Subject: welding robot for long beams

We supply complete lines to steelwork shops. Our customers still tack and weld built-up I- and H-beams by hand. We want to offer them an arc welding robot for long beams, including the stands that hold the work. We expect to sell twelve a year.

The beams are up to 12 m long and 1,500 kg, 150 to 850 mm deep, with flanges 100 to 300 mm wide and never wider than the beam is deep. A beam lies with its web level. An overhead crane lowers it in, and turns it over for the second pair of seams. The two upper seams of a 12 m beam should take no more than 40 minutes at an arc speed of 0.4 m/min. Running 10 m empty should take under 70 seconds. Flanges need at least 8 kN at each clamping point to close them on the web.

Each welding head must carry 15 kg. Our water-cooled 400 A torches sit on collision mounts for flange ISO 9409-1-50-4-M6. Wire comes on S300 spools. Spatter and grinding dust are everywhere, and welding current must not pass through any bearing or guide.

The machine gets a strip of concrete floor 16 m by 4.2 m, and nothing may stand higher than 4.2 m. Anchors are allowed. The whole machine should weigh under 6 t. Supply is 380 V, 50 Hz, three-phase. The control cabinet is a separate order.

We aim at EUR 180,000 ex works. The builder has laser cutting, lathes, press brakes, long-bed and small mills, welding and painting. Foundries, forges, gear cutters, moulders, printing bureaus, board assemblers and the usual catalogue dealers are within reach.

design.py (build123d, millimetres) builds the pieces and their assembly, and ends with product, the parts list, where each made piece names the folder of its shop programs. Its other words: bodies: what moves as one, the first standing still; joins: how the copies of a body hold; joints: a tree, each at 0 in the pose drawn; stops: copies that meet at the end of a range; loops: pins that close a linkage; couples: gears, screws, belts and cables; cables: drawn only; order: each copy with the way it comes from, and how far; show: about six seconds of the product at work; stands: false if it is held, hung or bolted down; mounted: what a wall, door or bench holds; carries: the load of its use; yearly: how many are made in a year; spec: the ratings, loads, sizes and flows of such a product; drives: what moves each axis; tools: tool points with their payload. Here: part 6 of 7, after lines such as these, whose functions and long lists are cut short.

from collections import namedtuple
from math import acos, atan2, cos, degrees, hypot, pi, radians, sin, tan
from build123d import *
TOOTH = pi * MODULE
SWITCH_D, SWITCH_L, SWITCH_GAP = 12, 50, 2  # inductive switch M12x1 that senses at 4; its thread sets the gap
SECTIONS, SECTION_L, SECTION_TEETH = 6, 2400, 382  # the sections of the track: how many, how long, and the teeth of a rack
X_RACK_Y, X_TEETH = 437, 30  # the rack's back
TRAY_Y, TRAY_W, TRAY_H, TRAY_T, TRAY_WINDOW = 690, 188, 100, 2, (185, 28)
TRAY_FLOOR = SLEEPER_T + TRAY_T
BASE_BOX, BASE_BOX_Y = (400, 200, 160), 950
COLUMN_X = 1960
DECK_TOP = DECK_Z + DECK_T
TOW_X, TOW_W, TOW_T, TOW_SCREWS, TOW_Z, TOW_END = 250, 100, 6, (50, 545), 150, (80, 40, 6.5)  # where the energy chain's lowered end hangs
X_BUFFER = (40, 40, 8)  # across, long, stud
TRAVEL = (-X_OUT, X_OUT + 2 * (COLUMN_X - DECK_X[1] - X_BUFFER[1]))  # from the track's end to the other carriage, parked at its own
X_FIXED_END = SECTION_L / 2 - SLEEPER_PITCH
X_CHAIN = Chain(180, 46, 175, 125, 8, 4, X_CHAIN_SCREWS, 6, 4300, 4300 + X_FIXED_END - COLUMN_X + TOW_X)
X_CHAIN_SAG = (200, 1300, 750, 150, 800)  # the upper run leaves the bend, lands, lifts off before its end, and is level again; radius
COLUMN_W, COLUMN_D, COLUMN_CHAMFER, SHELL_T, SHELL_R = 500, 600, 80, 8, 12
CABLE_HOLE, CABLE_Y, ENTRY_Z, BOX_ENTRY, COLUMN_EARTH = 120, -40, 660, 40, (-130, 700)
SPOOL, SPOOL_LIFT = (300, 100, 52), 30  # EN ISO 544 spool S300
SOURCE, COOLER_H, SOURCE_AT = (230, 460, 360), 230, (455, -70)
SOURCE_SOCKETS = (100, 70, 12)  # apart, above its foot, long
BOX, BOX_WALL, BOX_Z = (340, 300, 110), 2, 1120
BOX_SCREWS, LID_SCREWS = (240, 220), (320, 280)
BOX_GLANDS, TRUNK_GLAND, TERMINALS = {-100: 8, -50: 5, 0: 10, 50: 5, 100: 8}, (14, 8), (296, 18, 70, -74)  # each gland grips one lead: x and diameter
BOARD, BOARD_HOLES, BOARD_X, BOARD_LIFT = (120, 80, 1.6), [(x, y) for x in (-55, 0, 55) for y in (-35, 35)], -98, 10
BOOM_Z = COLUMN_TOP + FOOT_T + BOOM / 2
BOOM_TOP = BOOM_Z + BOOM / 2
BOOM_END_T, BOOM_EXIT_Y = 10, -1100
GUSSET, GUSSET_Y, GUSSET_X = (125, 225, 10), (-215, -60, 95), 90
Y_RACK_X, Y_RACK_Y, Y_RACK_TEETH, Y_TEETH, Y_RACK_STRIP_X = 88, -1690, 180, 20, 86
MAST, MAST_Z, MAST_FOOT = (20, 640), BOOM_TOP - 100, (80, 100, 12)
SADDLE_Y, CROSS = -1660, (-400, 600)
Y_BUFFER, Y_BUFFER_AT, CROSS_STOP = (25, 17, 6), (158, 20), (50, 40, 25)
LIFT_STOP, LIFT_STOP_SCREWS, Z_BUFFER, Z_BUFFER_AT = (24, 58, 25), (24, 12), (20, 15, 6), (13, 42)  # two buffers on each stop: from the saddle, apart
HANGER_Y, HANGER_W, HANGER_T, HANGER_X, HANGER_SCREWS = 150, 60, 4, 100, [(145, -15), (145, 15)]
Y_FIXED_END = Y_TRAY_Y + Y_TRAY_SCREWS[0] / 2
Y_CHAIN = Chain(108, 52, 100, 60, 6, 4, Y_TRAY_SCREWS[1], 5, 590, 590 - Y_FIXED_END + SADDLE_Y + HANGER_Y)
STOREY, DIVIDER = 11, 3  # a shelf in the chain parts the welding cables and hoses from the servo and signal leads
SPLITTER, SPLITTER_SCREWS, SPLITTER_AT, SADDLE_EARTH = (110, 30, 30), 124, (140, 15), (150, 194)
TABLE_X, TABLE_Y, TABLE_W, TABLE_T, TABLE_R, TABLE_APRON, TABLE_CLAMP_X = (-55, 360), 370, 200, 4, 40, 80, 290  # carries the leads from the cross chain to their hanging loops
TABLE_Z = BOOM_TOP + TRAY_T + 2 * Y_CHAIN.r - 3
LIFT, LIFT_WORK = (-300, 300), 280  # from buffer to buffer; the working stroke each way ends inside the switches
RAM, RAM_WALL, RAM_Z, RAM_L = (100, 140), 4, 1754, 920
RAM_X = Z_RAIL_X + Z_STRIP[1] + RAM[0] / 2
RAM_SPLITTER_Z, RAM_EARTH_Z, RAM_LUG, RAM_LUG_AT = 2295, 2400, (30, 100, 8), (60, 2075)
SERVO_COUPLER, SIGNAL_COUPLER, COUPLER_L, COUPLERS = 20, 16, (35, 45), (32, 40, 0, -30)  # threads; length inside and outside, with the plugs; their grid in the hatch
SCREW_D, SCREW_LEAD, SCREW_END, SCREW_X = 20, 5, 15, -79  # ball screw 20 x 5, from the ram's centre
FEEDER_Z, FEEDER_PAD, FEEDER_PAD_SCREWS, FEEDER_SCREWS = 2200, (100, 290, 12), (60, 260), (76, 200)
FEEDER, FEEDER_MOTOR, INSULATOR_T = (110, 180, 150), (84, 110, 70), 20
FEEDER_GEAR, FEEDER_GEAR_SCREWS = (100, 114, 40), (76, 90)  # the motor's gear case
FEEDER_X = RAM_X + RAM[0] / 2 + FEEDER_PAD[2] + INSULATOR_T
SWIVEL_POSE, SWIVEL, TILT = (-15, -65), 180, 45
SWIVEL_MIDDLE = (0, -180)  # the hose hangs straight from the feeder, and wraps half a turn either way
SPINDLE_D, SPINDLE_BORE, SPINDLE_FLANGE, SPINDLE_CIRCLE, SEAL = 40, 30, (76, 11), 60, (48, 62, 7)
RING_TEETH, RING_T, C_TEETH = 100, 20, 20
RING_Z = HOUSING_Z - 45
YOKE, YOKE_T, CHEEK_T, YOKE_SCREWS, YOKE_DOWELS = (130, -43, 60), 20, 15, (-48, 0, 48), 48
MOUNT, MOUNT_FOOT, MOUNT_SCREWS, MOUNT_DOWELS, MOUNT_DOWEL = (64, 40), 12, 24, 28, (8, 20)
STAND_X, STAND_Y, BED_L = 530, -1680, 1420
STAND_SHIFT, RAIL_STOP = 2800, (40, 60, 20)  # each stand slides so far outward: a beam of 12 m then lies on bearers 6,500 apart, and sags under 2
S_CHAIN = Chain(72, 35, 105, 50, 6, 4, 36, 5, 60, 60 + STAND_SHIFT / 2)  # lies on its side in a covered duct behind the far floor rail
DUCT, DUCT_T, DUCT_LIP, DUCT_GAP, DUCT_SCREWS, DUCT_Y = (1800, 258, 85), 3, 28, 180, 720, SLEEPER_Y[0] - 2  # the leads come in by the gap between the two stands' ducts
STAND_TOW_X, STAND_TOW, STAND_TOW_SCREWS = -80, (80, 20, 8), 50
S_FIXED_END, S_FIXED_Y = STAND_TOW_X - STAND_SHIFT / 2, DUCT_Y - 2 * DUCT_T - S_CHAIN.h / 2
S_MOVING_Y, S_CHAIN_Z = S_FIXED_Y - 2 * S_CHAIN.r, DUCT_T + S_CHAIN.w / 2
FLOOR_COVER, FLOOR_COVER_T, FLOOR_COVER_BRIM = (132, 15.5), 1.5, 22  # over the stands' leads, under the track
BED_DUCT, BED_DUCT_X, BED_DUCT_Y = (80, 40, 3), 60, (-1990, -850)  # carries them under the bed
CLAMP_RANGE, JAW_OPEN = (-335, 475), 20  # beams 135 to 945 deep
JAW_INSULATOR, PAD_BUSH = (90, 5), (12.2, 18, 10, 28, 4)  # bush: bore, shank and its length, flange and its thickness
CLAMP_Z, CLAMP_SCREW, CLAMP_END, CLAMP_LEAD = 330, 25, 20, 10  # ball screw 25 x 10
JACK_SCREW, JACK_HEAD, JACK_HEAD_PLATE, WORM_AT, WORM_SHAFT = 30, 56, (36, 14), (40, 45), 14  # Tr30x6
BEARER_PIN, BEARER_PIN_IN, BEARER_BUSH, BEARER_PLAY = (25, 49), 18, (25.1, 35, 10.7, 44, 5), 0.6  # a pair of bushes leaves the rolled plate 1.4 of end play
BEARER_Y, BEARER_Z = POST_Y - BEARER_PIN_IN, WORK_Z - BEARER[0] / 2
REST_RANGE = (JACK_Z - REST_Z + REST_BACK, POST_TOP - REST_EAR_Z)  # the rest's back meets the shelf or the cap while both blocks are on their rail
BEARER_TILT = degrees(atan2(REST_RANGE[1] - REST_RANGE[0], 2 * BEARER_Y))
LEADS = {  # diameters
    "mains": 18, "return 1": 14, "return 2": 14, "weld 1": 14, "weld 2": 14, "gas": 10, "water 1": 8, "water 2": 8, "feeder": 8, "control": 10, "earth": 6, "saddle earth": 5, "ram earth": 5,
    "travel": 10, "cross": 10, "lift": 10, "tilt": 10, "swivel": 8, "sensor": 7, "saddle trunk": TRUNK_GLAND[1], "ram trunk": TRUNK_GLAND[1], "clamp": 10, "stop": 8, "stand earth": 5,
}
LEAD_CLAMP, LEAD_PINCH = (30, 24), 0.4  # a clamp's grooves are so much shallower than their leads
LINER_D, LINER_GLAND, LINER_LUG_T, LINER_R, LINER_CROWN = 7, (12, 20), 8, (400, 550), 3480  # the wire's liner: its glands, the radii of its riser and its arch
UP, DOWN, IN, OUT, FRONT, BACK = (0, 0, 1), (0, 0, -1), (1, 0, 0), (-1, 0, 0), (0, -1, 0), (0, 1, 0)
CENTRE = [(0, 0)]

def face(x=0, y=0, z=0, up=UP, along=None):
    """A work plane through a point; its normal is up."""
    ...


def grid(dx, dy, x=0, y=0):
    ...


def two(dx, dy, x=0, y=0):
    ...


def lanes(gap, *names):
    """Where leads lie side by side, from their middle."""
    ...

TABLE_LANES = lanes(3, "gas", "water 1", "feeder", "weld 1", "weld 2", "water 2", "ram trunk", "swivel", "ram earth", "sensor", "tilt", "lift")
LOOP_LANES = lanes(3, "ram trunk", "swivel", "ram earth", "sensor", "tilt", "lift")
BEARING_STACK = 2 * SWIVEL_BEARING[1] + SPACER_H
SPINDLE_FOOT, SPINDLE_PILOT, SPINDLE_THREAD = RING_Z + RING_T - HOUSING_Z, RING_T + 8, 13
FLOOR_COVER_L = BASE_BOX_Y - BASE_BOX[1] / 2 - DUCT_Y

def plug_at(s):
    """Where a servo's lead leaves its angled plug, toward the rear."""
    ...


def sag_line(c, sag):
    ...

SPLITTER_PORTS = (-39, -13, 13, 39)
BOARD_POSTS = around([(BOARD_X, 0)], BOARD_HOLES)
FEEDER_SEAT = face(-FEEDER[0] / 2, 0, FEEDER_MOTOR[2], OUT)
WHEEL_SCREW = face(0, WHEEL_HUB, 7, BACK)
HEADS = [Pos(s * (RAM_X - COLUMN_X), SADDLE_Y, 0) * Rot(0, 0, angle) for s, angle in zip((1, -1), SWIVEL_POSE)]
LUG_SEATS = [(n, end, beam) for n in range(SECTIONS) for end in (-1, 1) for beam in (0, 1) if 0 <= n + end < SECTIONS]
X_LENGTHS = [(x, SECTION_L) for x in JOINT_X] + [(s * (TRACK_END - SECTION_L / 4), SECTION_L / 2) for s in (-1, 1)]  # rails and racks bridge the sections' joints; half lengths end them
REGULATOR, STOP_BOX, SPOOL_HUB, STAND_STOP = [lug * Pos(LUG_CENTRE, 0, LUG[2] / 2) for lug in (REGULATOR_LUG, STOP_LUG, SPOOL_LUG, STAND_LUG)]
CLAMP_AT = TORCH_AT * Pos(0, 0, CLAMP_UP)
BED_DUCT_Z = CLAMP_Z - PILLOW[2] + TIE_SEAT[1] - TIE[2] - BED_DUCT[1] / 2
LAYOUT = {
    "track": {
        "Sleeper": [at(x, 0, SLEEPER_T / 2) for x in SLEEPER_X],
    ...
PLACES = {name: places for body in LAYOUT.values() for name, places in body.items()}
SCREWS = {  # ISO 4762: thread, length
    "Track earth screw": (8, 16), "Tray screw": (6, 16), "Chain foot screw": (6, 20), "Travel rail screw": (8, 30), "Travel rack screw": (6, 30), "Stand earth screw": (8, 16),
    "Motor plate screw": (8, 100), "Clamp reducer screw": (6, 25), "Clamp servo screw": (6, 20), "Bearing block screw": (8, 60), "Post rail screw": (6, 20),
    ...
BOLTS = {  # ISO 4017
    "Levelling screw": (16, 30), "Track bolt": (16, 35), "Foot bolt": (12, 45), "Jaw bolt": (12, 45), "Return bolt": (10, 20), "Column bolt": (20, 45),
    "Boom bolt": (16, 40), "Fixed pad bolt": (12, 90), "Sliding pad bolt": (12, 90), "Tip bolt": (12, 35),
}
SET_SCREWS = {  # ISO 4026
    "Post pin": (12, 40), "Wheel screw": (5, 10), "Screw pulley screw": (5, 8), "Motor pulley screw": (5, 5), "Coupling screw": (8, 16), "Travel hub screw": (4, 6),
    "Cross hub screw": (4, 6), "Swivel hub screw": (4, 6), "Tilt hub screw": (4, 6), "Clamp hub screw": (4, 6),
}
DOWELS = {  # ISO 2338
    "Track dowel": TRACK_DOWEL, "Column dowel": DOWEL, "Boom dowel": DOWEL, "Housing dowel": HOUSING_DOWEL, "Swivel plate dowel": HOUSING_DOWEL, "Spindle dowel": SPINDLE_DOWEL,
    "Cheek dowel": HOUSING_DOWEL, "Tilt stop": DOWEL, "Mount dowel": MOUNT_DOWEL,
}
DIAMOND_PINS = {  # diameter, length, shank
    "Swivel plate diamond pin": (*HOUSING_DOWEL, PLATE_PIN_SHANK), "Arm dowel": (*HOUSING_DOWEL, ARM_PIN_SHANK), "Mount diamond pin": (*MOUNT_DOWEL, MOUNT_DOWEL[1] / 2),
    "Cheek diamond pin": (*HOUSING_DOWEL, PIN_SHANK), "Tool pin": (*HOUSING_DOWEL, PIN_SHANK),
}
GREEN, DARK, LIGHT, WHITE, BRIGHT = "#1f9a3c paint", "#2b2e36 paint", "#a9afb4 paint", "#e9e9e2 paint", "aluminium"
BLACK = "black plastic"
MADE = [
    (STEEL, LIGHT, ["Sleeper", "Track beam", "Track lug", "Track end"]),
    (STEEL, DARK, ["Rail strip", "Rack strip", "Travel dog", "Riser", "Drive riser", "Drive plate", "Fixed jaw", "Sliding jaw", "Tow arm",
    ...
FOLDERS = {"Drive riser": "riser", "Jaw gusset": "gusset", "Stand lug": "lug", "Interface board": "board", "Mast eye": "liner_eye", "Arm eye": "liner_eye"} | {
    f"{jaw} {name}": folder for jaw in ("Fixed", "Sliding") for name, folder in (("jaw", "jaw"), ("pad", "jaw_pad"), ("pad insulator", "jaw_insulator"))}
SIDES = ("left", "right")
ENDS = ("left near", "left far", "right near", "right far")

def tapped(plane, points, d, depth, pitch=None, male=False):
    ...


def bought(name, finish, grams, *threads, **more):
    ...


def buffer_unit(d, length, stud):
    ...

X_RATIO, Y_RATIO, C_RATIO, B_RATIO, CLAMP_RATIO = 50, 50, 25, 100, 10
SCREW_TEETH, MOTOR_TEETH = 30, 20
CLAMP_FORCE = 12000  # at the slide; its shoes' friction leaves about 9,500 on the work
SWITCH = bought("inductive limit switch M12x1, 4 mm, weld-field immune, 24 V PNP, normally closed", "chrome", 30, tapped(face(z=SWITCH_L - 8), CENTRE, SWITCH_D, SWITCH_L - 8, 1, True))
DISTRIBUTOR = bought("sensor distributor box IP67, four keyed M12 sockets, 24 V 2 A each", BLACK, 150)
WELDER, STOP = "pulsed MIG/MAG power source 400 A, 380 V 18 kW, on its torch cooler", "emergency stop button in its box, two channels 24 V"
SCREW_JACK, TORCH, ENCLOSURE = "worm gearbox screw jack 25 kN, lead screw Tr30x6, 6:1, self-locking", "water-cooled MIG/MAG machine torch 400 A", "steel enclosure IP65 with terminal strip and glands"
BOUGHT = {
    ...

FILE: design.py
    "Rack brush": bought("block brush 50 x 30 x 42 with nylon bristles, for a rack's teeth", BLACK, 75, material="PA6"),
    "Travel buffer": buffer_unit(*X_BUFFER), "Cross buffer": buffer_unit(*Y_BUFFER), "Lift buffer": buffer_unit(*Z_BUFFER),
    "Travel switch": SWITCH, "Cross switch": SWITCH, "Lift switch": SWITCH, "Saddle distributor": DISTRIBUTOR, "Ram distributor": DISTRIBUTOR,
    **{f"{name} grommet": bought(f"grommet for a hole of {CABLE_HOLE}", "black rubber", 40, material="rubber EPDM") for name in ("Column", "Boom")},
    **{name: bought(f"bulkhead coupler M{d}x1.5, IP67, {rating}, with both plugs", "chrome", grams, tapped(face(), CENTRE, d, 8, 1.5, True))
       for name, d, rating, grams in (("Servo coupler", SERVO_COUPLER, "hybrid, 250 V 12 A", 110), ("Signal coupler", SIGNAL_COUPLER, "for M12 connectors, screened", 50))},
    **{name: bought("insulating cable gland M12x1.5, grips 3.5 to 7", BLACK, 4, tapped(face(), CENTRE, LINER_GLAND[0], LINER_LUG_T, 1.5, True), material="PA6") for name in ("Liner gland", "Arm gland")},
    "Tip nut": {"bought": "ISO4032 M12"},
    "Housing plug": bought("oblong blanking plug 70 x 24", "black rubber", 18, material="rubber EPDM"),
    "Power source": bought(WELDER, "#b3163c paint", 36000), "Torch cooler": bought(WELDER, "#b3163c paint", 16000), "Source panel": bought(WELDER, "white plastic", 400),
    "Source socket": bought(WELDER, "#8d2a44 plastic", 30),
    "Gas regulator": bought("shielding gas regulator with gauges and flow tube", "chrome", 1400),
    **{f"{name} {part}": bought(STOP, finish, grams) for name in ("Stop", "Stand stop") for part, finish, grams in (("box", "yellow plastic", 220), ("button", "red plastic", 40))},
    **{name: bought(f"insulating flanged bush {size[0]:.0f} x {size[1]}, cotton laminate", "#8a4a2a plastic", grams, material="phenolic laminate")
       for name, size, grams in (("Fixed pad bush", PAD_BUSH, 5), ("Sliding pad bush", PAD_BUSH, 5), ("Bearer bush", BEARER_BUSH, 14))},
    "Fixed pad washer": {"bought": "ISO7089 M12"}, "Sliding pad washer": {"bought": "ISO7089 M12"},
    "Spool hub": bought("braked spool hub", BLACK, 500, tapped(face(z=SPOOL_LIFT + SPOOL[1] + 16), CENTRE, 30, 16, 2, True)),
    "Spool nut": bought("spool hub nut M30x2", BLACK, 40, tapped(face(z=14), CENTRE, 30, 14, 2)), "Wire spool": bought("spool of 1.2 welding wire, 15 kg", "copper", 15800),
    "Junction box": bought(ENCLOSURE, LIGHT, 4200, tapped(face(z=BOARD_LIFT), BOARD_POSTS, 3, 8), tapped(face(z=BOX[2]), grid(*LID_SCREWS), 4, 12)),
    "Junction lid": bought("lid of the steel enclosure, with its gasket", LIGHT, 1500),
    "Wire feeder": bought("four-roll robot wire feeder with 24 V gas valve", BLACK, 3700, tapped(FEEDER_SEAT, grid(*FEEDER_GEAR_SCREWS), 6, 12)),
    "Feeder motor": bought("geared DC feed motor 42 V 100 W, with encoder", BRIGHT, 1800),
    "Insulator washer": {"bought": "ISO7089 M6"}, "Cross block washer": {"bought": "ISO7089 M6"}, "Drive plate washer": {"bought": "ISO7089 M8"},
    "Tension washer": bought("thick washer DIN 7349, 6.4 x 17 x 3", "steel", 5),
    **{f"{name} switch nut": {"bought": "ISO4035 M12x1"} for name in ("Travel", "Cross", "Lift")},
    "Torch": bought(TORCH, "brass", 1100), "Gas nozzle": bought(TORCH, "copper", 110),
    "Collision mount": bought("torch collision mount with switch, 24 V, for flange ISO 9409-1-50", BRIGHT, 550, tapped(face(z=MOUNT[1]), two(MOUNT_SCREWS, 0), 6, 10)),
    "Seam sensor": bought("laser seam sensor with spatter shield, 24 V 5 W", "#d5d8dc paint", 450),
    "Jack": bought(SCREW_JACK, "#3a3f47 paint", 5800), "Jack worm": bought(SCREW_JACK, "steel", 320),
    "Jack screw": bought(SCREW_JACK, "blackened steel", 2400, tapped(face(), two(JACK_HEAD, 0), 8, JACK_HEAD_PLATE[1])),
    "Hand wheel": bought("disc hand wheel 160, bore 14, with revolving handle", "#9a9c9e paint", 680, tapped(WHEEL_SCREW, CENTRE, 5, 10)),
    **{name: {"bought": "ISO4026 M{}x{}".format(*size)} for name, size in SET_SCREWS.items()},
    **{name: {"bought": "ISO2338 {}x{}".format(*size)} for name, size in DOWELS.items()},
    **{name: bought(f"diamond locating pin {d} x {length}, hardened and ground, shank r6 x {shank:g}, head f7", "steel", round(0.0055 * d * d * length)) for name, (d, length, shank) in DIAMOND_PINS.items()},
    **{name: {"bought": "ISO4762 M{}x{}".format(*size)} for name, size in SCREWS.items()},
    **{name: {"bought": "ISO4017 M{}x{}".format(*size)} for name, size in BOLTS.items()},
}
PIECES = {name: {"folder": FOLDERS.get(name, name.lower().replace(" ", "_")), "material": material, "finish": finish} for material, finish, names in MADE for name in names} | BOUGHT
PIECES["Spindle"]["threads"] = tapped(face(z=BEARING_STACK + SPINDLE_THREAD), CENTRE, SPINDLE_D, SPINDLE_THREAD - 2, 1.5, True)


def copies(name, k=0, of=1):
    """The names of a piece's copies: all, or the k-th of so many equal shares."""
    share = len(PLACES[name]) // of
    return [f"{name}-{n + 1}" for n in range(k * share, (k + 1) * share)]


def side(k, *names, of=2):
    return [copy for name in names for copy in copies(name, k, of)]


def one(k, name, of=2):
    return copies(name, k, of)[0]


def spot(name, k, of=2, point=(0, 0, 0)):
    """A point of a piece's first copy on that side."""
    return list((PLACES[name][k * len(PLACES[name]) // of] * Pos(point)).position)


def axis_of(name, k, of=2):
    return list(Plane(PLACES[name][k * len(PLACES[name]) // of]).z_dir)


def inward(k):
    return (IN, OUT)[k]


def outward(k):
    return (OUT, IN)[k]


BODIES = {"track": [], "work": copies("Work")}
for body, members in list(LAYOUT.items())[2:]:
    labels = ENDS if body in ("rest", "wheel") else SIDES
    BODIES |= {f"{label} {body}": side(k, *members, of=len(labels)) for k, label in enumerate(labels)}


def joins(how, pairs, of=2):
    """Joins every copy of the first piece to every copy of the second, share by share."""
    return [[a, b, how] for k in range(of) for first, second in pairs for a in copies(first, k, of) for b in copies(second, k, of)]


def in_turn(how, *pairs):
    """Joins the first copies, the second ones, and so on."""
    return [[a, b, how] for first, second in pairs for a, b in zip(copies(first), copies(second))]


FRONT_BEAMS, REAR_BEAMS = copies("Track beam")[::2], copies("Track beam")[1::2]
JOINS = [  # all welds are MAG fillets, but for the column's two butt seams and the flare grooves under the ways
    *joins("weld", [("Sleeper", "Track beam")], SECTIONS),
    *[[lug, (FRONT_BEAMS, REAR_BEAMS)[beam][n], "weld"] for lug, (n, _, beam) in zip(copies("Track lug"), LUG_SEATS)],
    *[[copies("Track dowel")[2 * n + beam], lug, "press"] for lug, (n, end, beam) in zip(copies("Track lug"), LUG_SEATS) if end > 0],
    *[[one(k, name), side(k, post)[n], "weld"] for k in (0, 1) for name, post, n in (("Roof lug", "Stand leg", 1), ("Stand lug", "Post", 0), ("Stand tow", "Stand foot", 1), ("Bed duct", "Bed tie", 1), ("Bed duct", "Bed tie", 2))],
    *[[stop, one(1, "Floor rail"), "weld"] for stop in copies("Rail stop")],
    *joins("weld", [("Pull lug", "Floor rail")]),
    *in_turn("weld", ("Way", "Bed beam"), ("Thrust bar", "Way")),
    *[[strip, beam, "weld"] for name, beams in (("Rail strip", FRONT_BEAMS), ("Rack strip", REAR_BEAMS)) for strip, beam in zip(copies(name), beams)],
    *[[one(k, name), beams[-k], "weld"] for k in (0, 1) for name, beams in (("Track end", FRONT_BEAMS), ("Track end", REAR_BEAMS), ("Travel dog", FRONT_BEAMS))],
    *joins("weld", [("Front shell", "Column flange"), ("Back shell", "Column flange"), ("Back shell", "Front shell"), ("Column rib", "Front shell"), ("Column head", "Front shell"), ("Column head", "Back shell"),
                    ("Boom", "Boom foot"), ("Boom tip", "Boom"), ("Boom back", "Boom"), ("Gusset", "Boom foot"), ("Boom strip", "Boom"), ("Boom rack strip", "Boom"), ("Cross dog", "Boom"), ("Cross stop", "Boom"), ("Mast", "Boom"),
                    ("Ram strip", "Ram"), ("Ram foot", "Ram"), ("Ram cap", "Ram"), ("Feeder pad", "Ram"), ("Outrigger", "Ram"), ("Ram lug", "Ram"), ("Cable table", "Cable bracket"),
                    ("Liner bracket", "Back shell"), ("Mast foot", "Boom"), ("Mast foot", "Mast"), ("Mast eye", "Mast"), ("Arm eye", "Top arm"),
                    ("Bed beam", "Stand leg"), ("Bed tie", "Bed beam"), ("Fixed jaw", "Jaw base"), ("Sliding jaw", "Jaw slide"), ("Jaw gusset", "Sliding jaw"), ("Jaw gusset", "Jaw slide"), ("Nut lug", "Jaw slide")]),
    *[[lug, one(k, shell), "weld"] for k in (0, 1) for lug, shell in zip(side(k, "Lug"), ("Front shell", "Front shell", "Back shell"))],
    *[[gusset, one(k, "Boom" if n < 2 * len(GUSSET_Y) else "Boom back"), "weld"] for k in (0, 1) for n, gusset in enumerate(side(k, "Gusset"))],
    *joins("weld", [("Stand leg", "Stand foot"), ("Post", "Stand foot"), ("Post cap", "Post"), ("Post fin", "Post"), ("Jack shelf", "Post"), ("Jack shelf", "Stand leg"),
                    ("Rest top", "Rest back"), ("Rest gusset", "Rest back"), ("Rest gusset", "Rest top"), ("Bearer pin", "Rest back")], 4),
    *joins("press", [("Column dowel", "Deck"), ("Boom dowel", "Column head"), ("Housing dowel", "Swivel housing"), ("Swivel plate dowel", "Swivel plate"), ("Cheek dowel", "Yoke"),
                     ("Spindle dowel", "Spindle"), ("Tilt stop", "Cheek"), ("Arm dowel", "Torch arm"), ("Tool pin", "Torch arm"), ("Mount dowel", "Collision mount"),
                     ("Mount diamond pin", "Collision mount"), ("Cheek diamond pin", "Yoke"), ("Swivel plate diamond pin", "Swivel plate"), ("Swivel seal", "Swivel plate"), ("Housing plug", "Swivel housing")]),
    # bearing seats are ground to k5 and drawn at their nominal size
    *joins("press", [("Low bearing inner", "Lift screw"), ("Thrust bearing inner", "Lift screw"), ("Swivel bearing inner", "Spindle"), ("Fixed bearing ring", "Clamp screw"), ("Loose bearing ring", "Clamp screw")]),
    *in_turn("clamp", ("Torch clamp", "Torch sleeve"), ("Torch sleeve", "Torch")),
]


def joint(name, kind, base, moves, point, axis, limits=None, **more):
    return {"name": name, "type": kind, "on": base, "moves": moves, "at": point, "axis": axis, **({"range": limits} if limits else {}), **more}


def couple(follows, drive, ratio, k, follower, driver, of=2, **more):
    return {"follows": follows, "drive": drive, "ratio": ratio, "between": [one(k, follower, of), one(k, driver, of)], **more}


def drive(name, k, motor, rated, peak, speed):
    return {"joint": name, "by": side(k, f"{motor} servo", f"{motor} rotor"), "rated": rated, "peak": peak, "speed": speed, "brake": True}


# With their rail clamps slack, two hand-lever hoists draw the empty stands along the floor rails to suit the length of the work.
# Each carriage has its whole travel only while the other is parked. The controller keeps them apart; at 1,900 between the columns each carriage's sensor cuts
# both travel drives, and their buffers meet last, at 1,560, where the torches are still 90 apart.
JOINTS, COUPLES, STOPS, DRIVES, LOOPS = [joint("loading", "slide", "track", "work", spot("Work", 0), IN, (0, 4000), loose=True)], [], [], [], []
for k, s in enumerate(SIDES):
    hand = 1 - 2 * k
    spin = lambda name, base, piece, axis=None: joint(f"{s} {name}", "hinge", f"{s} {base}", f"{s} {name}", spot(piece, k), axis or axis_of(piece, k))
    JOINTS += [
        joint(f"{s} travel", "slide", "track", f"{s} carriage", spot("Travel block", k), inward(k), TRAVEL),
        joint(f"{s} cross", "slide", f"{s} carriage", f"{s} saddle", spot("Cross block", k), BACK, CROSS),
        joint(f"{s} lift", "slide", f"{s} saddle", f"{s} ram", spot("Lift block", k), UP, LIFT),
        joint(f"{s} swivel", "hinge", f"{s} ram", f"{s} yoke", spot("Spindle", k), UP, [SWIVEL_MIDDLE[k] + turn - SWIVEL_POSE[k] for turn in (-SWIVEL, SWIVEL)]),
        joint(f"{s} tilt", "hinge", f"{s} yoke", f"{s} torch", spot("Tilt gear", k), axis_of("Tilt gear", k), (-TILT, TILT)),
        joint(f"{s} stand", "slide", "track", f"{s} stand", spot("Rail clamp", k), outward(k), (0, STAND_SHIFT), holds_by=[one(k, "Rail clamp"), one(0, "Floor rail")]),
        joint(f"{s} clamp", "slide", f"{s} stand", f"{s} jaw", spot("Clamp nut", k), BACK, CLAMP_RANGE),
        spin("travel pinion", "carriage", "Travel pinion", (0, 0, -hand)), spin("travel rotor", "carriage", "Travel rotor", (0, 0, -hand)),
        spin("cross pinion", "saddle", "Cross pinion", (0, 0, hand)), spin("cross rotor", "saddle", "Cross rotor", (0, 0, hand)),
        spin("lift screw", "ram", "Screw pulley"), spin("lift rotor", "ram", "Lift rotor"),
        spin("swivel pinion", "ram", "Swivel pinion", UP), spin("swivel rotor", "ram", "Swivel rotor", UP), spin("tilt rotor", "yoke", "Tilt rotor"),
        spin("clamp screw", "stand", "Clamp screw"), spin("clamp rotor", "stand", "Clamp rotor"),
    ]
    COUPLES += [
        {"follows": f"{s} travel pinion", "drive": f"{s} travel", "ratio": 360 / (TOOTH * X_TEETH), "between": [one(k, "Travel pinion"), copies("Travel rack")[1 + 2 * k]]},
        couple(f"{s} travel rotor", f"{s} travel pinion", X_RATIO, k, "Travel sun wheel", "Travel output", unit=True),
        couple(f"{s} cross pinion", f"{s} cross", 360 / (TOOTH * Y_TEETH), k, "Cross pinion", "Cross rack"),
        couple(f"{s} cross rotor", f"{s} cross pinion", Y_RATIO, k, "Cross sun wheel", "Cross output", unit=True),
        couple(f"{s} lift screw", f"{s} lift", 360 / SCREW_LEAD, k, "Lift screw", "Lift nut", unit=True),
        couple(f"{s} lift rotor", f"{s} lift screw", SCREW_TEETH / MOTOR_TEETH, k, "Motor pulley", "Screw pulley", belt=one(k, "Belt")),
        couple(f"{s} swivel pinion", f"{s} swivel", -RING_TEETH / C_TEETH, k, "Swivel pinion", "Ring gear"),
        couple(f"{s} swivel rotor", f"{s} swivel pinion", C_RATIO, k, "Swivel sun wheel", "Swivel output", unit=True),
        couple(f"{s} tilt rotor", f"{s} tilt", -B_RATIO, k, "Wave generator", "Tilt output", unit=True),
        couple(f"{s} clamp screw", f"{s} clamp", -360 / CLAMP_LEAD, k, "Clamp screw", "Clamp nut", unit=True),
        couple(f"{s} clamp rotor", f"{s} clamp screw", CLAMP_RATIO, k, "Clamp sun wheel", "Clamp output", unit=True),
    ]
    STOPS += [
        {"joint": f"{s} travel", "at": TRAVEL[0], "between": [one(k, "Travel buffer"), one(k, "Track end")]},
        {"joint": f"{s} cross", "at": CROSS[0], "between": [one(k, "Cross buffer"), one(k, "Boom tip")]},
        {"joint": f"{s} cross", "at": CROSS[1], "between": [side(k, "Cross buffer")[1], one(k, "Cross stop")]},
        {"joint": f"{s} lift", "at": LIFT[0], "between": [side(k, "Lift buffer")[-1], one(k, "Retainer")]},
        {"joint": f"{s} lift", "at": LIFT[1], "between": [one(k, "Lift buffer"), one(k, "Ram foot")]},
        *[{"joint": f"{s} stand", "at": limit, "between": [side(k, "Stand foot")[1], stop]} for limit, stop in zip((STAND_SHIFT, 0), side(k, "Rail stop"))],
        {"joint": f"{s} clamp", "at": CLAMP_RANGE[0], "between": side(k, "Jaw slide", "Jaw base")},
        {"joint": f"{s} clamp", "at": CLAMP_RANGE[1], "between": [one(k, "Shoe"), side(k, "Stand leg")[1]]},
    ]
    DRIVES += [  # N or N m at the joint: the motor's torque through the gearing at 0.9 (strain wave 0.7), or less where the drive's current limit spares the gear or screw
        drive(f"{s} travel", k, "Travel", 3500, 5800, 167), drive(f"{s} cross", k, "Cross", 2000, 3200, 117), drive(f"{s} lift", k, "Lift", 2000, 4200, 100),
        drive(f"{s} swivel", k, "Swivel", 35, 100, 60), drive(f"{s} tilt", k, "Tilt", 87, 200, 30), drive(f"{s} clamp", k, "Clamp", CLAMP_FORCE, 20000, 50),
    ]
for k, end in enumerate(ENDS):
    JOINTS += [joint(f"{end} rest", "slide", f"{SIDES[k // 2]} stand", f"{end} rest", spot("Rest block", k, 4), UP, REST_RANGE, holds_by=side(k, "Jack screw", "Jack", of=4)),
               joint(f"{end} wheel", "hinge", f"{SIDES[k // 2]} stand", f"{end} wheel", spot("Jack worm", k, 4), axis_of("Jack worm", k, 4))]
    COUPLES += [couple(f"{end} wheel", f"{end} rest", 360, k, "Jack worm", "Jack screw", 4, unit=True)]
    STOPS += [{"joint": f"{end} rest", "at": limit, "between": side(k, *pair, of=4)} for limit, pair in zip(REST_RANGE, (("Rest back", "Jack shelf"), ("Rest back", "Post cap")))]
for k, s in enumerate(SIDES):
    near, far = [spot("Bearer", k, point=(y, 0, 0)) for y in (-BEARER_Y, BEARER_Y)]
    JOINTS += [joint(f"{s} bearer", "hinge", f"{s} near rest", f"{s} bearer", near, IN, (-BEARER_TILT, BEARER_TILT))]
    LOOPS += [{"between": [f"{s} bearer", f"{s} far rest"], "at": far, "axis": IN, "type": "slot", "along": BACK}]


# ---------------------------------------------------------------- order of assembly
def put(names, way=UP, travel=200, **more):
    return {"put": names, "from": way, "travel": travel, **more}


def bench(name, *steps, way=UP, travel=400, **more):
    """Builds a group aside, and puts it in."""
    return [{"group": name, "steps": list(steps)}, put([f"@{name}"], way, travel, **more)]


def each(names, way=UP, travel=200):
    return [put([name], way, travel) for name in names]


def fit(names):
    """Screws, each along its own axis."""
    ways = {}
    for name in names:
        piece, _, number = name.rpartition("-")
        ways.setdefault(tuple(round(v, 4) + 0.0 for v in Plane(PLACES[piece][int(number) - 1]).z_dir), []).append(name)
    reach = lambda name: (SCREWS | BOLTS).get(name.rpartition("-")[0], (0, SWITCH_L))[1] + 5
    return [put(group, way, max(map(reach, group))) for way, group in ways.items()]


def against(way):
    return [-v for v in way]


def gear_motor_steps(name, k, pinion=True, screwed=True):
    shaft = axis_of(f"{name} reducer", k)
    steps = [put(side(k, f"{name} reducer", f"{name} output", f"{name} sun wheel"), against(shaft), 80), *fit(side(k, f"{name} reducer screw") if screwed else []),
             put(side(k, f"{name} servo", f"{name} rotor"), against(shaft), 60), *fit(side(k, f"{name} servo screw", f"{name} hub screw"))]
    return steps + ([*each(side(k, f"{name} pinion", f"{name} washer"), shaft, 50), *fit(side(k, f"{name} pinion screw"))] if pinion else [])

def track_steps():
    steps, rails, screws = [], copies("Travel rail"), copies("Travel rail screw")
    for n in range(SECTIONS):
        part = lambda *names: side(n, *names, of=SECTIONS)
        k = {0: 0, SECTIONS - 1: 1}.get(n)
        ends = [] if k is None else [put(side(k, "Track end"), outward(k)), put(side(k, "Travel dog"), BACK)]
        dowels = [] if k == 1 else [put(side(n, "Track dowel", of=SECTIONS - 1), IN, 30)]
        steps += bench(f"track section {n + 1}", put(part("Sleeper")), put(part("Track beam")), put([lug for lug, seat in zip(copies("Track lug"), LUG_SEATS) if seat[0] == n]),
                       put(part("Rail strip", "Rack strip")), *ends, *dowels, way=IN, travel=100)
    steps += [*fit(copies("Levelling screw") + copies("Track bolt") + copies("Track earth screw")), put(copies("Connector box")), put(copies("Floor cover"), FRONT, FLOOR_COVER_L),
              put(copies("Floor rail")), put(copies("Rail stop")), put(copies("Pull lug")),
              *each(copies("Track tray")), put(copies("Glide bar")), *fit(copies("Glide bar screw")), put(copies("Travel chain")), *fit(copies("Tray screw") + copies("Chain foot screw"))]
    lengths = [rails[n:n + 2] for n in range(0, len(rails), 2)] + [side(k, "Travel end rail") for k in (0, 1)]
    lay = lambda n: [put(lengths[n]), *fit([name for name, p in zip(screws, PLACES["Travel rail screw"]) if abs(p.position.X - X_LENGTHS[n][0]) < X_LENGTHS[n][1] / 2])]
    first = (1, SECTIONS - 3)
    for k, n in enumerate(first):
        blocks = side(k, "Travel block")
        steps += [*lay(n), put(blocks[:2], inward(k), 1250), put(blocks[2:], inward(k), 500)]
    return steps + [step for n in range(len(lengths)) if n not in first for step in lay(n)] + [*each(copies("Travel rack") + copies("Travel end rack")), *fit(copies("Travel rack screw"))]


def column_steps(k):
    s, n = SIDES[k], lambda *names: side(k, *names)
    lugs, gussets, grommets = n("Lug"), n("Gusset"), n("Column grommet")
    return [
        put(n("Riser")),
        *bench(f"{s} deck", put(n("Deck")), put(n("Drive riser"), DOWN), put(n("Tow arm", "Carriage sensor")), put(n("Travel chain end"), BACK),
               *fit(n("Tow arm screw", "Travel chain screw", "Carriage sensor screw")),
               *bench(f"{s} travel drive", put(n("Drive plate")), *gear_motor_steps("Travel", k),
                      put(n("Rack brush"), DOWN, 60), *fit(n("Rack brush screw")), way=DOWN),
               put(n("Drive plate washer")), *fit(n("Drive plate screw", "Travel buffer", "Travel switch")), *fit(n("Travel switch nut"))),
        *fit(n("Riser screw")),
        *bench(f"{s} column", put(n("Column flange")), put(n("Front shell")), put(n("Column rib"), BACK, 400), put(n("Back shell"), BACK, 400), put(n("Column head")),
               put(lugs[:1], inward(k)), put(lugs[1:] + n("Liner bracket"), outward(k))),
        put(n("Column dowel")), *fit(n("Column bolt")),
        *bench(f"{s} boom", put(n("Boom foot")), put(n("Boom")), put(n("Boom tip"), FRONT), put(n("Boom back"), BACK), put(gussets, UP, 300), put(n("Boom strip"), inward(k)),
               put(n("Cross dog", "Cross stop", "Mast"), inward(k)), put(n("Mast foot"), UP, MAST[1]), put(n("Mast eye"), outward(k)), put(n("Boom rack strip")), put(n("Boom grommet"), DOWN, 50)),
        put(n("Boom dowel")), *fit(n("Boom bolt", "Tip bolt")), *fit(n("Tip nut", "Liner gland")),
        put(grommets[:1], BACK), put(grommets[1:]), put(n("Torch cooler", "Power source", "Source panel", "Source socket")), put(n("Source screw"), UP, 700),
        put(n("Gas regulator"), inward(k)), put(n("Stop box", "Stop button"), FRONT), put(n("Spool hub"), outward(k)), *fit(n("Lug screw")), *each(n("Wire spool", "Spool nut"), outward(k)),
        put(n("Hatch cover")[:-1], BACK), put(n("Hatch cover")[-1:]), *fit(n("Hatch screw")),
        put(n("Junction box"), BACK), *fit(n("Junction box screw", "Column earth screw")), put(n("Interface board"), BACK), *fit(n("Board screw")), put(n("Junction lid"), BACK), *fit(n("Lid screw")),
        put(n("Cross rail"), inward(k)), *fit(n("Cross rail screw")), put(n("Cross rack")), *fit(n("Cross rack screw")),
        put(n("Boom tray")), put(n("Cross chain")), *fit(n("Boom tray screw")),
        *[put(blocks, path=[[0, 1100, 0], [200 * (1 - 2 * k), 0, 0]]) for blocks in (n("Cross block")[:2], n("Cross block")[2:])],
    ]


def ram_steps(k):
    s, n = SIDES[k], lambda *names: side(k, *names)
    outer, inner, blocks, shields = n("Thrust bearing outer"), n("Thrust bearing inner"), n("Lift block"), n("Shield")
    screw = bench(f"{s} lift drive", put(n("Lift screw", "Lift nut")), put(n("Nut block"), DOWN, 600), *fit(n("Lift nut screw")), put(n("Retainer")),
                  *[put(list(rings)) for rings in zip(outer, inner)], put(n("Lift plate")), *fit(n("Retainer screw")), put(n("Lift lock nut")), put(n("Lift key"), IN, 10),
                  path=[[0, 0, 160], [300 * (2 * k - 1), 0, 0]])
    motor = bench(f"{s} lift motor", put(n("Motor slide")), put(n("Lift servo", "Lift rotor"), DOWN), *fit(n("Lift servo screw")), put(n("Motor pulley")), *fit(n("Motor pulley screw")))
    return [
        *bench(f"{s} lift unit",
               *bench(f"{s} ram", put(n("Ram")), put(n("Ram foot"), DOWN), put(n("Ram cap")), put(n("Ram strip"), outward(k)), put(n("Feeder pad", "Outrigger"), inward(k)), put(n("Ram lug"), BACK)),
               put(n("Lift rail"), outward(k)), *fit(n("Lift rail screw")), put(blocks[::2], UP, 700), put(blocks[1::2], UP, 500),
               *screw, *fit(n("Lift plate screw")), put(n("Low bearing outer", "Low bearing inner"), DOWN, 30), *each(n("Bearing spring", "Bearing cap"), DOWN, 30), *fit(n("Bearing cap screw")),
               put(n("Lift brake", "Lift brake rotor"), UP, 80), *fit(n("Lift brake screw")), put(n("Stand-off"), UP, 20),
               *motor, put(n("Screw pulley")), *fit(n("Screw pulley screw")), {"put": n("Belt"), "in_place": "wound"},  # the belt is slipped on slack
               put(n("Tension washer")), *fit(n("Tension screw")), put(n("Belt cover")), *fit(n("Belt cover screw")),
               *bench(f"{s} saddle plate", put(n("Saddle")), put(n("Lift stop"), inward(k)), *fit(n("Lift stop screw", "Lift buffer")), way=outward(k)),
               *fit(n("Lift block screw", "Nut block screw", "Lift switch", "Cross switch")), *fit(n("Lift switch nut", "Cross switch nut")), way=inward(k)),
        put(n("Cross block washer"), inward(k)), *fit(n("Cross block screw")), put(shields[:1], path=[[0, -20, 0], [400 * (1 - 2 * k), 0, 0]]), put(shields[1:], path=[[0, 20, 0], [400 * (1 - 2 * k), 0, 0]]), *fit(n("Shield screw", "Cross buffer")),
        put(n("Saddle guard"), DOWN), *fit(n("Saddle guard screw")),
        *bench(f"{s} cross drive", put(n("Shelf")), *gear_motor_steps("Cross", k), path=[[0, 0, 250], [400 * (2 * k - 1), 0, 0]]), *fit(n("Shelf screw")),
        *bench(f"{s} hanger", put(n("Chain hanger")), put(n("Cross chain end"), DOWN), *fit(n("Cross chain screw"))), put(n("Saddle distributor")), *fit(n("Hanger screw", "Saddle distributor screw", "Saddle earth screw")),
        *bench(f"{s} cable table", put(n("Cable bracket")), put(n("Cable table")), path=[[10 * (1 - 2 * k), 0, 0], [0, 0, 400]]), *fit(n("Cable bracket screw")), put(n("Table clamp")), *fit(n("Table clamp screw")),
        # the lift's pigtail and the wrist's harness are plugged in through the open window, with motor and belt in place
        *bench(f"{s} ram hatch", put(n("Ram hatch")), *fit(n("Servo coupler", "Signal coupler")), way=BACK, travel=100), put(n("Ram distributor", "Ram clamp"), BACK),
        *fit(n("Ram hatch screw", "Ram distributor screw", "Ram clamp screw", "Ram earth screw")),
        put(n("Feeder insulator"), inward(k)), put(n("Insulator washer"), inward(k)), *fit(n("Insulator screw")), put(n("Wire feeder"), inward(k)), *fit(n("Feeder screw")),
        put(n("Feeder motor"), axis_of("Feeder motor", k), 60), *fit(n("Feeder motor screw")),
        put(n("Low arm"), inward(k)), put(n("Arm screw")[:2], UP, 70), *bench(f"{s} top arm", put(n("Top arm")), put(n("Arm eye"), outward(k)), *fit(n("Arm gland"))), put(n("Arm screw")[2:], UP, 70),
    ]


def wrist_steps(k):
    s, n = SIDES[k], lambda *names: side(k, *names)
    bearings, out, torch = list(zip(n("Swivel bearing outer"), n("Swivel bearing inner"))), axis_of("Tilt gear", k), axis_of("Torch", k)
    return [
        *bench(f"{s} swivel", put(n("Spindle")), *bench(f"{s} swivel plate", put(n("Swivel plate")), put(n("Swivel seal", "Swivel plate dowel", "Swivel plate diamond pin"))),
               put(list(bearings[0])), put(n("Inner spacer", "Outer spacer")), put(list(bearings[1])), put(n("Swivel lock nut")), put(n("Swivel housing")), put(n("Housing dowel")), way=DOWN),
        *fit(n("Housing screw")), put(n("Housing plug"), FRONT, 30), *each(n("Ring gear", "Yoke"), DOWN), put(n("Spindle dowel"), DOWN, 60), *fit(n("Yoke screw")), put(n("Cheek dowel", "Cheek diamond pin"), out, 30),
        # the drive is pushed into mesh with the ring gear, and only then locked
        *bench(f"{s} swivel drive", *gear_motor_steps("Swivel", k, screwed=False), path=[[0, 0, 80], [0, 200, 0]]), *fit(n("Swivel reducer screw")),
        put(n("Pinion guard"), DOWN, 100), *fit(n("Pinion guard screw")),
        *bench(f"{s} tilt", put(n("Cheek")), put(n("Tilt stop"), out, 30), put(n("Tilt gear", "Tilt output", "Wave generator"), against(out)), *fit(n("Tilt gear screw")),
               put(n("Tilt servo", "Tilt rotor"), against(out)), *fit(n("Tilt servo screw", "Tilt hub screw")), path=[[11 * v for v in out], [0, 0, -300]]), *fit(n("Cheek screw")),
        put(n("Cheek rib"), DOWN, 360), *fit(n("Rib screw", "Rib yoke screw")),
        *bench(f"{s} torch", put(n("Torch arm")), put(n("Tool pin", "Arm dowel"), against(out), 30), put(n("Collision mount"), against(out)), *fit(n("Mount screw")),
               put(n("Mount dowel", "Mount diamond pin"), against(out), 30), put(n("Torch clamp"), against(out)), *fit(n("Torch clamp screw")),
               put(n("Torch sleeve"), torch), put(n("Torch", "Gas nozzle"), torch, 300), *fit(n("Pinch screw")), put(n("Seam sensor"), against(out)), *fit(n("Sensor screw")), way=out), *fit(n("Torch arm screw")),
    ]


def pad_steps(jaw, k, front):
    n = lambda *names: side(k, *[f"{jaw} {name}" for name in names])
    return [*each(n("pad insulator", "pad"), front), put(n("pad bush"), against(front), 20), put(n("pad washer"), against(front), 20), *fit(n("pad bolt"))]


def stand_steps(k):
    s, n = SIDES[k], lambda *names: side(k, *names)
    shoes = n("Shoe")
    steps = [
        *bench(f"{s} stand", put(n("Stand foot")), put(n("Stand leg")), put(n("Bed beam")), put(n("Bed tie")), put(n("Way")), put(n("Thrust bar", "Roof lug")),
               put(n("Post")), put(n("Post fin"), outward(k)), put(n("Jack shelf"), inward(k)), put(n("Post cap")), put(n("Stand lug", "Stand tow"), BACK), put(n("Bed duct"), BACK, 1200)),
        *[put([clamp], list(Plane(place).y_dir), 100) for clamp, place in zip(n("Rail clamp"), PLACES["Rail clamp"][4 * k:])], *fit(n("Foot bolt")),
        *fit(n("Post pin", "Stand earth screw")), put(shoes[:1], inward(k), 40), put(shoes[1:], outward(k), 40),
        *bench(f"{s} jaw drive",
               *bench(f"{s} sliding jaw", put(n("Jaw slide")), put(n("Sliding jaw")), put(n("Jaw gusset"), FRONT), put(n("Nut lug"), DOWN)), *pad_steps("Sliding", k, FRONT),
               put(n("Clamp screw", "Clamp nut"), BACK, 600), *fit(n("Clamp nut screw")), put(n("Fixed bearing block", "Fixed bearing ring"), FRONT), put(n("Loose bearing block", "Loose bearing ring"), BACK),
               put(n("Clamp key"), inward(k), 20), put(n("Coupling"), FRONT),
               *bench(f"{s} clamp motor", put(n("Clamp motor plate")), *gear_motor_steps("Clamp", k, False), way=FRONT), *fit(n("Coupling screw")),
               put(n("Screw roof"), BACK, 1200), *fit(n("Roof screw")[:2]), travel=180),
        *fit(n("Bearing block screw", "Motor plate screw", "Shoe screw") + n("Roof screw")[2:]),
        *bench(f"{s} fixed jaw", put(n("Jaw base")), put(n("Fixed jaw")), *pad_steps("Fixed", k, BACK), *fit(n("Return bolt"))), *fit(n("Jaw bolt")),
        put(n("Stand stop box", "Stand stop button")), *fit(n("Stand lug screw")),
    ]
    for end in (2 * k, 2 * k + 1):
        e = lambda *names: side(end, *names, of=4)
        screws = e("Post rail screw")
        covered = [screws[n] for n in (2, 3, 5)]  # the blocks are slid down their rail for these
        steps += [*bench(f"{ENDS[end]} guide", put(e("Post rail")), *each(e("Rest block"), UP, 320), way=inward(k)),
                  *fit([name for name in screws if name not in covered]), fit(covered)[0] | {"aside": dict(zip(e("Rest block"), ([0, 0, -120], [0, 0, -55])))}]
    return steps


def duct_steps(k):
    n, aside = lambda *names: side(k, *names), lambda x: [[x * (2 * k - 1), 0, 0], [0, 0, 400]]
    return [put(n("Chain duct")[:1], path=aside(1000)), put(n("Chain duct")[1:]), put(n("Stand chain"), path=aside(400)), *fit(n("Stand chain screw")),
            put(n("Stand chain end"), path=aside(400)), *fit(n("Stand tow screw")), *each(n("Duct lid")), *fit(n("Duct lid screw"))]


def rest_steps(k):
    steps, n = [], lambda *names: side(k, *names)
    for end in (2 * k, 2 * k + 1):
        e = lambda *names: side(end, *names, of=4)
        steps += [*bench(f"{ENDS[end]} rest", put(e("Rest back")), put(e("Rest top")), put(e("Rest gusset", "Bearer pin"), inward(k)), way=inward(k)), *fit(e("Rest block screw"))]
    return [*steps, *[put(names, inward(k)) for names in (n("Bearer bush")[::2], n("Bearer"), n("Bearer bush")[1::2], n("Bearer washer"))], *fit(n("Bearer screw")),
            *[put(side(end, "Jack", "Jack screw", "Jack worm", of=4), inward(k)) for end in (2 * k, 2 * k + 1)], put(n("Jack foot screw"), path=[[0, 0, 120], [200 * (1 - 2 * k), 0, 0]]),
            *fit(n("Jack head screw")), put(n("Hand wheel"), inward(k)), *fit(n("Wheel screw"))]


ORDER = track_steps() + [step for steps in (stand_steps, duct_steps, rest_steps, column_steps, ram_steps, wrist_steps) for k in (0, 1) for step in steps(k)] + [put(copies("Work"), IN, 4000)]

# ---------------------------------------------------------------- cables; their runs under the covers
# The cabinet is left out; its cables plug into the connector box. It gives:
#   380 V three-phase, 2 x 32 A, to the two power sources; 230 V, 40 A in all, to twelve servo drives; 24 V, 20 A, to brakes, valves and sensors; each has its breaker there.
# Earth: a wire of its own to the track, each stand, column, saddle and ram; the wrist is earthed through the tilt servo's lead.
#   The work lies on insulated pads and bearers, so the welding circuit is not earthed; a monitor in the cabinet ends both arcs if the earth wires carry 15 A.
# Each column, through its travel chain; all leads are made for chains, and bend at 7.5 diameters or more in them:
#   Each servo, with its brake and encoder, has one screened hybrid lead from the connector box to its plug, or for lift and tilt to a coupler in the ram's hatch:
#     travel (750 W, 13 A peak), drive 1; cross, lift and tilt (400 W, 8 A peak), drives 2 to 4; swivel (100 W, 3 A peak), drive 5.
#   Inside the hatch a pigtail with a slack loop goes on to the lift motor. The wrist's harness (tilt, seam sensor, collision switch) is plugged in at both ends, and is of robot cable
#     rated for 360 degrees of twist a metre each way; it hangs free for a metre, down to its tie under the yoke, and is drawn out through the spindle with its plugs on.
#   Seam sensor: Ethernet with 24 V in a lead of its own, beside the tilt lead. Mains with earth to the power source. Gas to the regulator.
#   Control lead (24 V and signals) to the junction box. From there: the stop button, the travel switch, the carriage sensor, the power source's control lead, and two trunks.
#     Saddle trunk and distributor: the cross switch and two lift switches. Ram trunk and distributor: collision switch, gas valve (0.3 A) and the lift screw's brake (0.3 A).
#     The five switches go to the interface board's inputs and on to the controller; the board's relay works the valve.
#     The screw's brake has its own output, which drops with the motor's brake, and at once if the lift motor's torque falls away from the ram's weight, as it does when the belt breaks.
#   Wire feeder (42 V, 4 A) and its encoder: the power source, by the feeder lead.
#   Welding current (400 A without pause, 2 x 50 mm2): power source, weld cables, feeder, torch hose, arc, work, fixed pads, returns. It enters no frame, guide, screw or bearing.
#   Cooling water: cooler, hose, feeder, torch hose, torch, and back by the second hose. Gas: regulator, hose, the feeder's valve, torch hose, nozzle.
#   Wire: spool, liner, feeder, torch hose. Insulating glands clamp the liner at its inlet, the column's head, the mast and the top arm; it is a stiff polyamide tube,
#     which stands in one arch between the last two and drops straight into the feeder.
#   Ties hold every cable and hose at both ends of each chain, at each grommet and on the column's ribs. The lift's loops hang between the clamp on the saddle's
#     cable table and the feeder's sockets or the clamp on the ram
# Each stand, under the floor cover, through its chain and its bed duct: two returns, stop button, earth, and a hybrid lead from drive 6 to the clamp servo (750 W, 13 A peak),
#   its brake and encoder. The jaw closes only while its key on the pendant is held.
# Stop buttons on both columns and both stands: two channels to the cabinet's safety relay, which drops the contactor of all drives, sets the brakes and ends both arcs.
BEND = 3.3  # diameters
TRAVEL_LANES = lanes(3, "mains", "return 1", "return 2", "gas", "control", "earth", "travel", "cross", "swivel", "sensor", "tilt", "lift")
WELD_LANES = lanes(4, "water 2", "weld 2", "weld 1", "feeder", "water 1", "gas")
SIGNAL_LANES = lanes(2.5, "lift", "tilt", "sensor", "ram earth", "swivel", "ram trunk", "saddle earth", "saddle trunk", "cross")
STAND_LANES = lanes(1.5, "stop", "return 2", "return 1", "stand earth", "clamp")


def rounded(corners, radius):
    """Points and directions along a line whose corners are rounded."""
    way = [(corners[0], (corners[1] - corners[0]).normalized())]
    for a, b, c in zip(corners, corners[1:], corners[2:]):
        u, v = (b - a).normalized(), (c - b).normalized()
        reach = radius * tan(radians(u.get_angle(v)) / 2)
        crown = [(b + (v - u).normalized() * (hypot(radius, reach) - radius), (u + v).normalized())] if radius > 70 else []
        way += [(b - u * reach, u), *crown, (b + v * reach, v)]
    way += [(corners[-1], (corners[-1] - corners[-2]).normalized())]
    return [way[0]] + [now for before, now in zip(way, way[1:]) if (now[0] - before[0]).length > 1]


def run(body, *corners, y=0, radius=None):
    """A stretch of cable that moves with one body; its corners are in the left column's frame, or in the wrist's."""
    return body, [Vector(corner) + Vector(0, y, 0) for corner in corners], radius


def ram_run(body, *corners, radius=None):
    return run(body, *corners, y=SADDLE_Y, radius=radius)


def bight(body, start, end, z):
    """The outer quarter of a loop that hangs between saddle and ram, down to its lowest point; it follows one of them, where in use it goes half the way"""
    a, b = Vector(*start, z), Vector(*end, z)
    r = (b - a).length / 2
    return ram_run(body, moved(a, z=r), a, (a + b) / 2, radius=r)


def cable(k, d, *runs, finish="black rubber"):
    """Between two runs it hangs free."""
    through = []
    for body, corners, radius in runs:
        if body in ("yoke", "torch"):
            corners = [(HEADS[k] * Pos(p)).position for p in corners]
        else:
            corners = [Vector((1 - 2 * k) * (p.X - COLUMN_X), p.Y, p.Z) for p in corners]
        through += [[body if body == "track" else f"{SIDES[k]} {body}", [round(v, 2) for v in p], [round(v, 3) for v in way]] for p, way in rounded(corners, radius or BEND * d)]
    return {"d": d, "finish": finish, "through": through}


def lead(k, name, *runs):
    return cable(k, LEADS[name], *runs, finish=EARTH if "earth" in name else "black rubber")


def travel_chain(name, rise, *corners):
    """From the connector box through the travel chain; behind the deck it rises at x = rise to the height of its first corner."""
    c, inner, socket = X_CHAIN, 35, 172
    out = max(TRAVEL_LANES.values()) - TRAVEL_LANES[name]
    y, low, fixed = TRAY_Y + TRAVEL_LANES[name], TRAY_FLOOR + c.h / 2, COLUMN_X - X_FIXED_END
    along = lambda *points: [(fixed - c.lower + x, y, low + c.r + z) for x, z in points]
    return (run("track", (COLUMN_X - socket + out, BASE_BOX_Y - BASE_BOX[1] / 2, low), (COLUMN_X - socket + out, y, low), (fixed, y, low), radius=inner + out),
            run("track", *along((30, -c.r), (-c.r, -c.r), (-c.r, c.r), (10, c.r)), radius=c.r),
            run("track", *along((30, c.r), *sag_line(c, X_CHAIN_SAG)[1:-1], (c.upper - 50, TOW_Z - low - c.r)), radius=X_CHAIN_SAG[4]),
            run("carriage", (TOW_X, y, TOW_Z), (rise, y, TOW_Z), (rise, y, corners[0][2]), *corners))


def lane_of(name):
    """A lead's place in the bundle from the column's foot to the saddle: across, and its storey."""
    return (WELD_LANES[name], -STOREY) if name in WELD_LANES else (SIGNAL_LANES[name], STOREY)


def entry(name, y):
    """In at the column's foot, from that far behind it."""
    x, s = lane_of(name)
    return (x, y, ENTRY_Z + s), (x, CABLE_Y + s, ENTRY_Z + s)


def up_the_boom(name, *start):
    """Up inside the column, along the boom, out at its top and through the cross chain."""
    (x, s), c = lane_of(name), Y_CHAIN
    low, high, top, bend = BOOM_TOP + TRAY_T + c.h / 2 + s, BOOM_TOP + 75 + s, CROSS_OUT_Z - s, Y_FIXED_END - c.lower
    return (run("carriage", *start, (x, CABLE_Y + s, BOOM_Z + s), (x, BOOM_EXIT_Y + s, BOOM_Z + s), (x, BOOM_EXIT_Y + s, high), (x, BOOM_EXIT_Y - 120, high), (x, Y_FIXED_END + 70, low), (x, Y_FIXED_END, low),
                radius=BEND * max(LEADS[name] for name in WELD_LANES)),
            run("carriage", (x, bend + 30, low), (x, bend - c.r + s, low), (x, bend - c.r + s, top), (x, bend + 30, top), radius=c.r - s))


def from_cabinet(name):
    """A lead that runs through both chains."""
    behind, foot = entry(name, TRAY_Y + TRAVEL_LANES[name])
    return *travel_chain(name, RISE_X, behind, moved(Vector(behind), y=-200)), *up_the_boom(name, entry(name, COLUMN_D / 2 + 50)[0], foot)


def off_chain(name, y, *corners):
    """Out of the cross chain, and round toward +x at that y."""
    x, s = lane_of(name)
    return ram_run("saddle", (x, HANGER_Y, CROSS_OUT_Z - s), (x, y, CROSS_OUT_Z - s), *corners)


def on_clamp(x, y, z):
    return (CLAMP_AT * Pos(x, y, z)).position


def to_stand(name, y, *corners):
    """From the connector box under the floor cover, along the duct, through the stand's chain, and under its bed as far as y; corners are from the stand's centre."""
    c, lane, r, in_stand = S_CHAIN, STAND_LANES[name], LEADS[name] / 2, lambda *points: [moved(Vector(p), x=STAND) for p in points]
    out, along, bend = STAND_X - FLOOR_COVER[0] / 4 + 2 - lane, DUCT_Y - DUCT[1] / 2 + lane, S_FIXED_END - c.lower
    x, z = BED_DUCT_X + lane, S_CHAIN_Z - lane
    return (run("track", *in_stand((out, DUCT_Y + FLOOR_COVER_L, r), (out, DUCT_Y, r))),
            run("track", *in_stand((out, DUCT_Y - 45, DUCT_T + r), (out, along, DUCT_T + r), (S_FIXED_END + 450, along, DUCT_T + r), (S_FIXED_END + 280, along, z),
                                   (S_FIXED_END + 80, S_FIXED_Y, z), (S_FIXED_END, S_FIXED_Y, z)), radius=50),
            run("track", *in_stand((bend + 30, S_FIXED_Y, z), (bend - c.r, S_FIXED_Y, z), (bend - c.r, S_MOVING_Y, z), (bend + 30, S_MOVING_Y, z)), radius=c.r),
            run("stand", *in_stand((STAND_TOW_X, S_MOVING_Y, z), (x, S_MOVING_Y, z), (x, S_MOVING_Y, BED_DUCT_FLOOR + r), (x, y, BED_DUCT_FLOOR + r), *corners)))


def ports(splitter):
    return [(Pos(0, -SADDLE_Y, 0) * splitter * Pos(x, 0, SPLITTER[2] + 10)).position for x in SPLITTER_PORTS]


def plug(motor, s):
    return (motor * Pos(plug_at(s))).position


def moved(point, x=0, y=0, z=0):
    return point + Vector(x, y, z)


CROSS_OUT_Z = BOOM_TOP + TRAY_T + Y_CHAIN.h / 2 + 2 * Y_CHAIN.r
GLAND_Y, TERMINAL_Z = COLUMN_D / 2 + BOX[2] / 2, BOX_Z + TERMINALS[3] - TERMINALS[1] / 2
SOURCE_BACK, SOCKET_Z = SOURCE_AT[1] + SOURCE[1] / 2, DECK_TOP + COOLER_H + SOURCE_SOCKETS[1]
WELD_X, RETURN_X = [SOURCE_AT[0] + x for x, _ in two(SOURCE_SOCKETS[0], 0)]
RISE_X, LOOP_Z, RAM_BACK, TWIN, YOKE_TIE = 370, 1680, RAM[1] / 2 + 12, 8, RING_Z - YOKE_T - 8
HOSE_BOW, EARTH = ((400, -185), (250, -170)), "#9aa82c plastic"
GAS_IN, GAS_OUT = (REGULATOR * Pos(115, 0, 64)).position, (REGULATOR * Pos(0, -160, 64)).position
FEEDER_LOW = FEEDER_Z - FEEDER[1] / 2
STAND, BED_DUCT_FLOOR = COLUMN_X - STAND_X, BED_DUCT_Z - BED_DUCT[1] / 2 + BED_DUCT[2]


def into_box(gland, z):
    x = list(BOX_GLANDS)[gland]
    return (x, GLAND_Y, z), (x, GLAND_Y, TERMINAL_Z)


def over_table(name):
    """Out of the cross chain on to the cable table, where the upper storey crosses the lower; through the clamp, and down over the rolled edge."""
    (x, s), y, r = lane_of(name), TABLE_Y + TABLE_LANES[name], LEADS[name] / 2
    z, edge = TABLE_Z + r, TABLE_X[1] + r
    return ram_run("saddle", (x, HANGER_Y, CROSS_OUT_Z - s), (x, HANGER_Y + 80, CROSS_OUT_Z - s), (x, y, z + STOREY - s), (TABLE_CLAMP_X / 2, y, z), (edge, y, z), (edge, y, BOOM_TOP), radius=TABLE_R + TABLE_T + r)


def to_feeder(name, end, big):
    """Over the cable table, then in the big or the small hanging loop to the feeder's underside; end is from the feeder's foot."""
    foot, span = Vector(FEEDER_X + end[0], end[1]), Vector(222, 350) if big else Vector(128, 210)
    return (over_table(name), bight("saddle" if big else "ram", tuple(foot + span)[:2], tuple(foot)[:2], LOOP_Z + 90 * (not big)),
            ram_run("ram", moved(foot, z=FEEDER_LOW - 30), moved(foot, z=FEEDER_LOW)))


def to_ram(name, z, *corners):
    """Over the cable table, then in a hanging loop through the clamp on the ram's back and up to z; corners are from the ram's centre."""
    x, y = RAM_X + RAM_LUG_AT[0] + LOOP_LANES[name], RAM[1] / 2 + RAM_LUG[2] + LEADS[name] / 2
    return (over_table(name), bight("ram", (x, TABLE_Y + TABLE_LANES[name]), (x, y), LOOP_Z + 60),
            ram_run("ram", (x, y, RAM_LUG_AT[1] - LEAD_CLAMP[0]), (x, y, z), *[moved(Vector(corner), x=RAM_X) for corner in corners]))


def from_source(name, x, y, back=0):
    return up_the_boom(name, (x, SOURCE_BACK + back, SOCKET_Z), (x, y, ENTRY_Z - STOREY), *entry(name, y))


def from_cooler(name, x, y):
    z = DECK_TOP + COOLER_H - 80
    return up_the_boom(name, (x, SOURCE_BACK, z), (x, y, z), (x, y, ENTRY_Z - STOREY), *entry(name, y))


def from_box(name, x):
    """From the terminal strip through the box's back."""
    lane, s = lane_of(name)
    return up_the_boom(name, (x, GLAND_Y, TERMINAL_Z + TERMINALS[1]), (x, GLAND_Y, BOX_Z), (x, COLUMN_D / 2 - 60, BOX_Z), (lane, 100, BOX_Z), (lane, CABLE_Y + s, BOX_Z))


def from_earth_screw(name, hand):
    x, z = hand * abs(COLUMN_EARTH[0]), COLUMN_EARTH[1]
    return run("carriage", (x, COLUMN_D / 2 + 6, z), (x, COLUMN_D / 2 + 100, z), *[(lane_of(name)[0], COLUMN_D / 2 + y, h) for y, h in ((100, z), (50, ENTRY_Z + STOREY), (20, ENTRY_Z + STOREY))]), \
        *up_the_boom(name, *entry(name, COLUMN_D / 2))
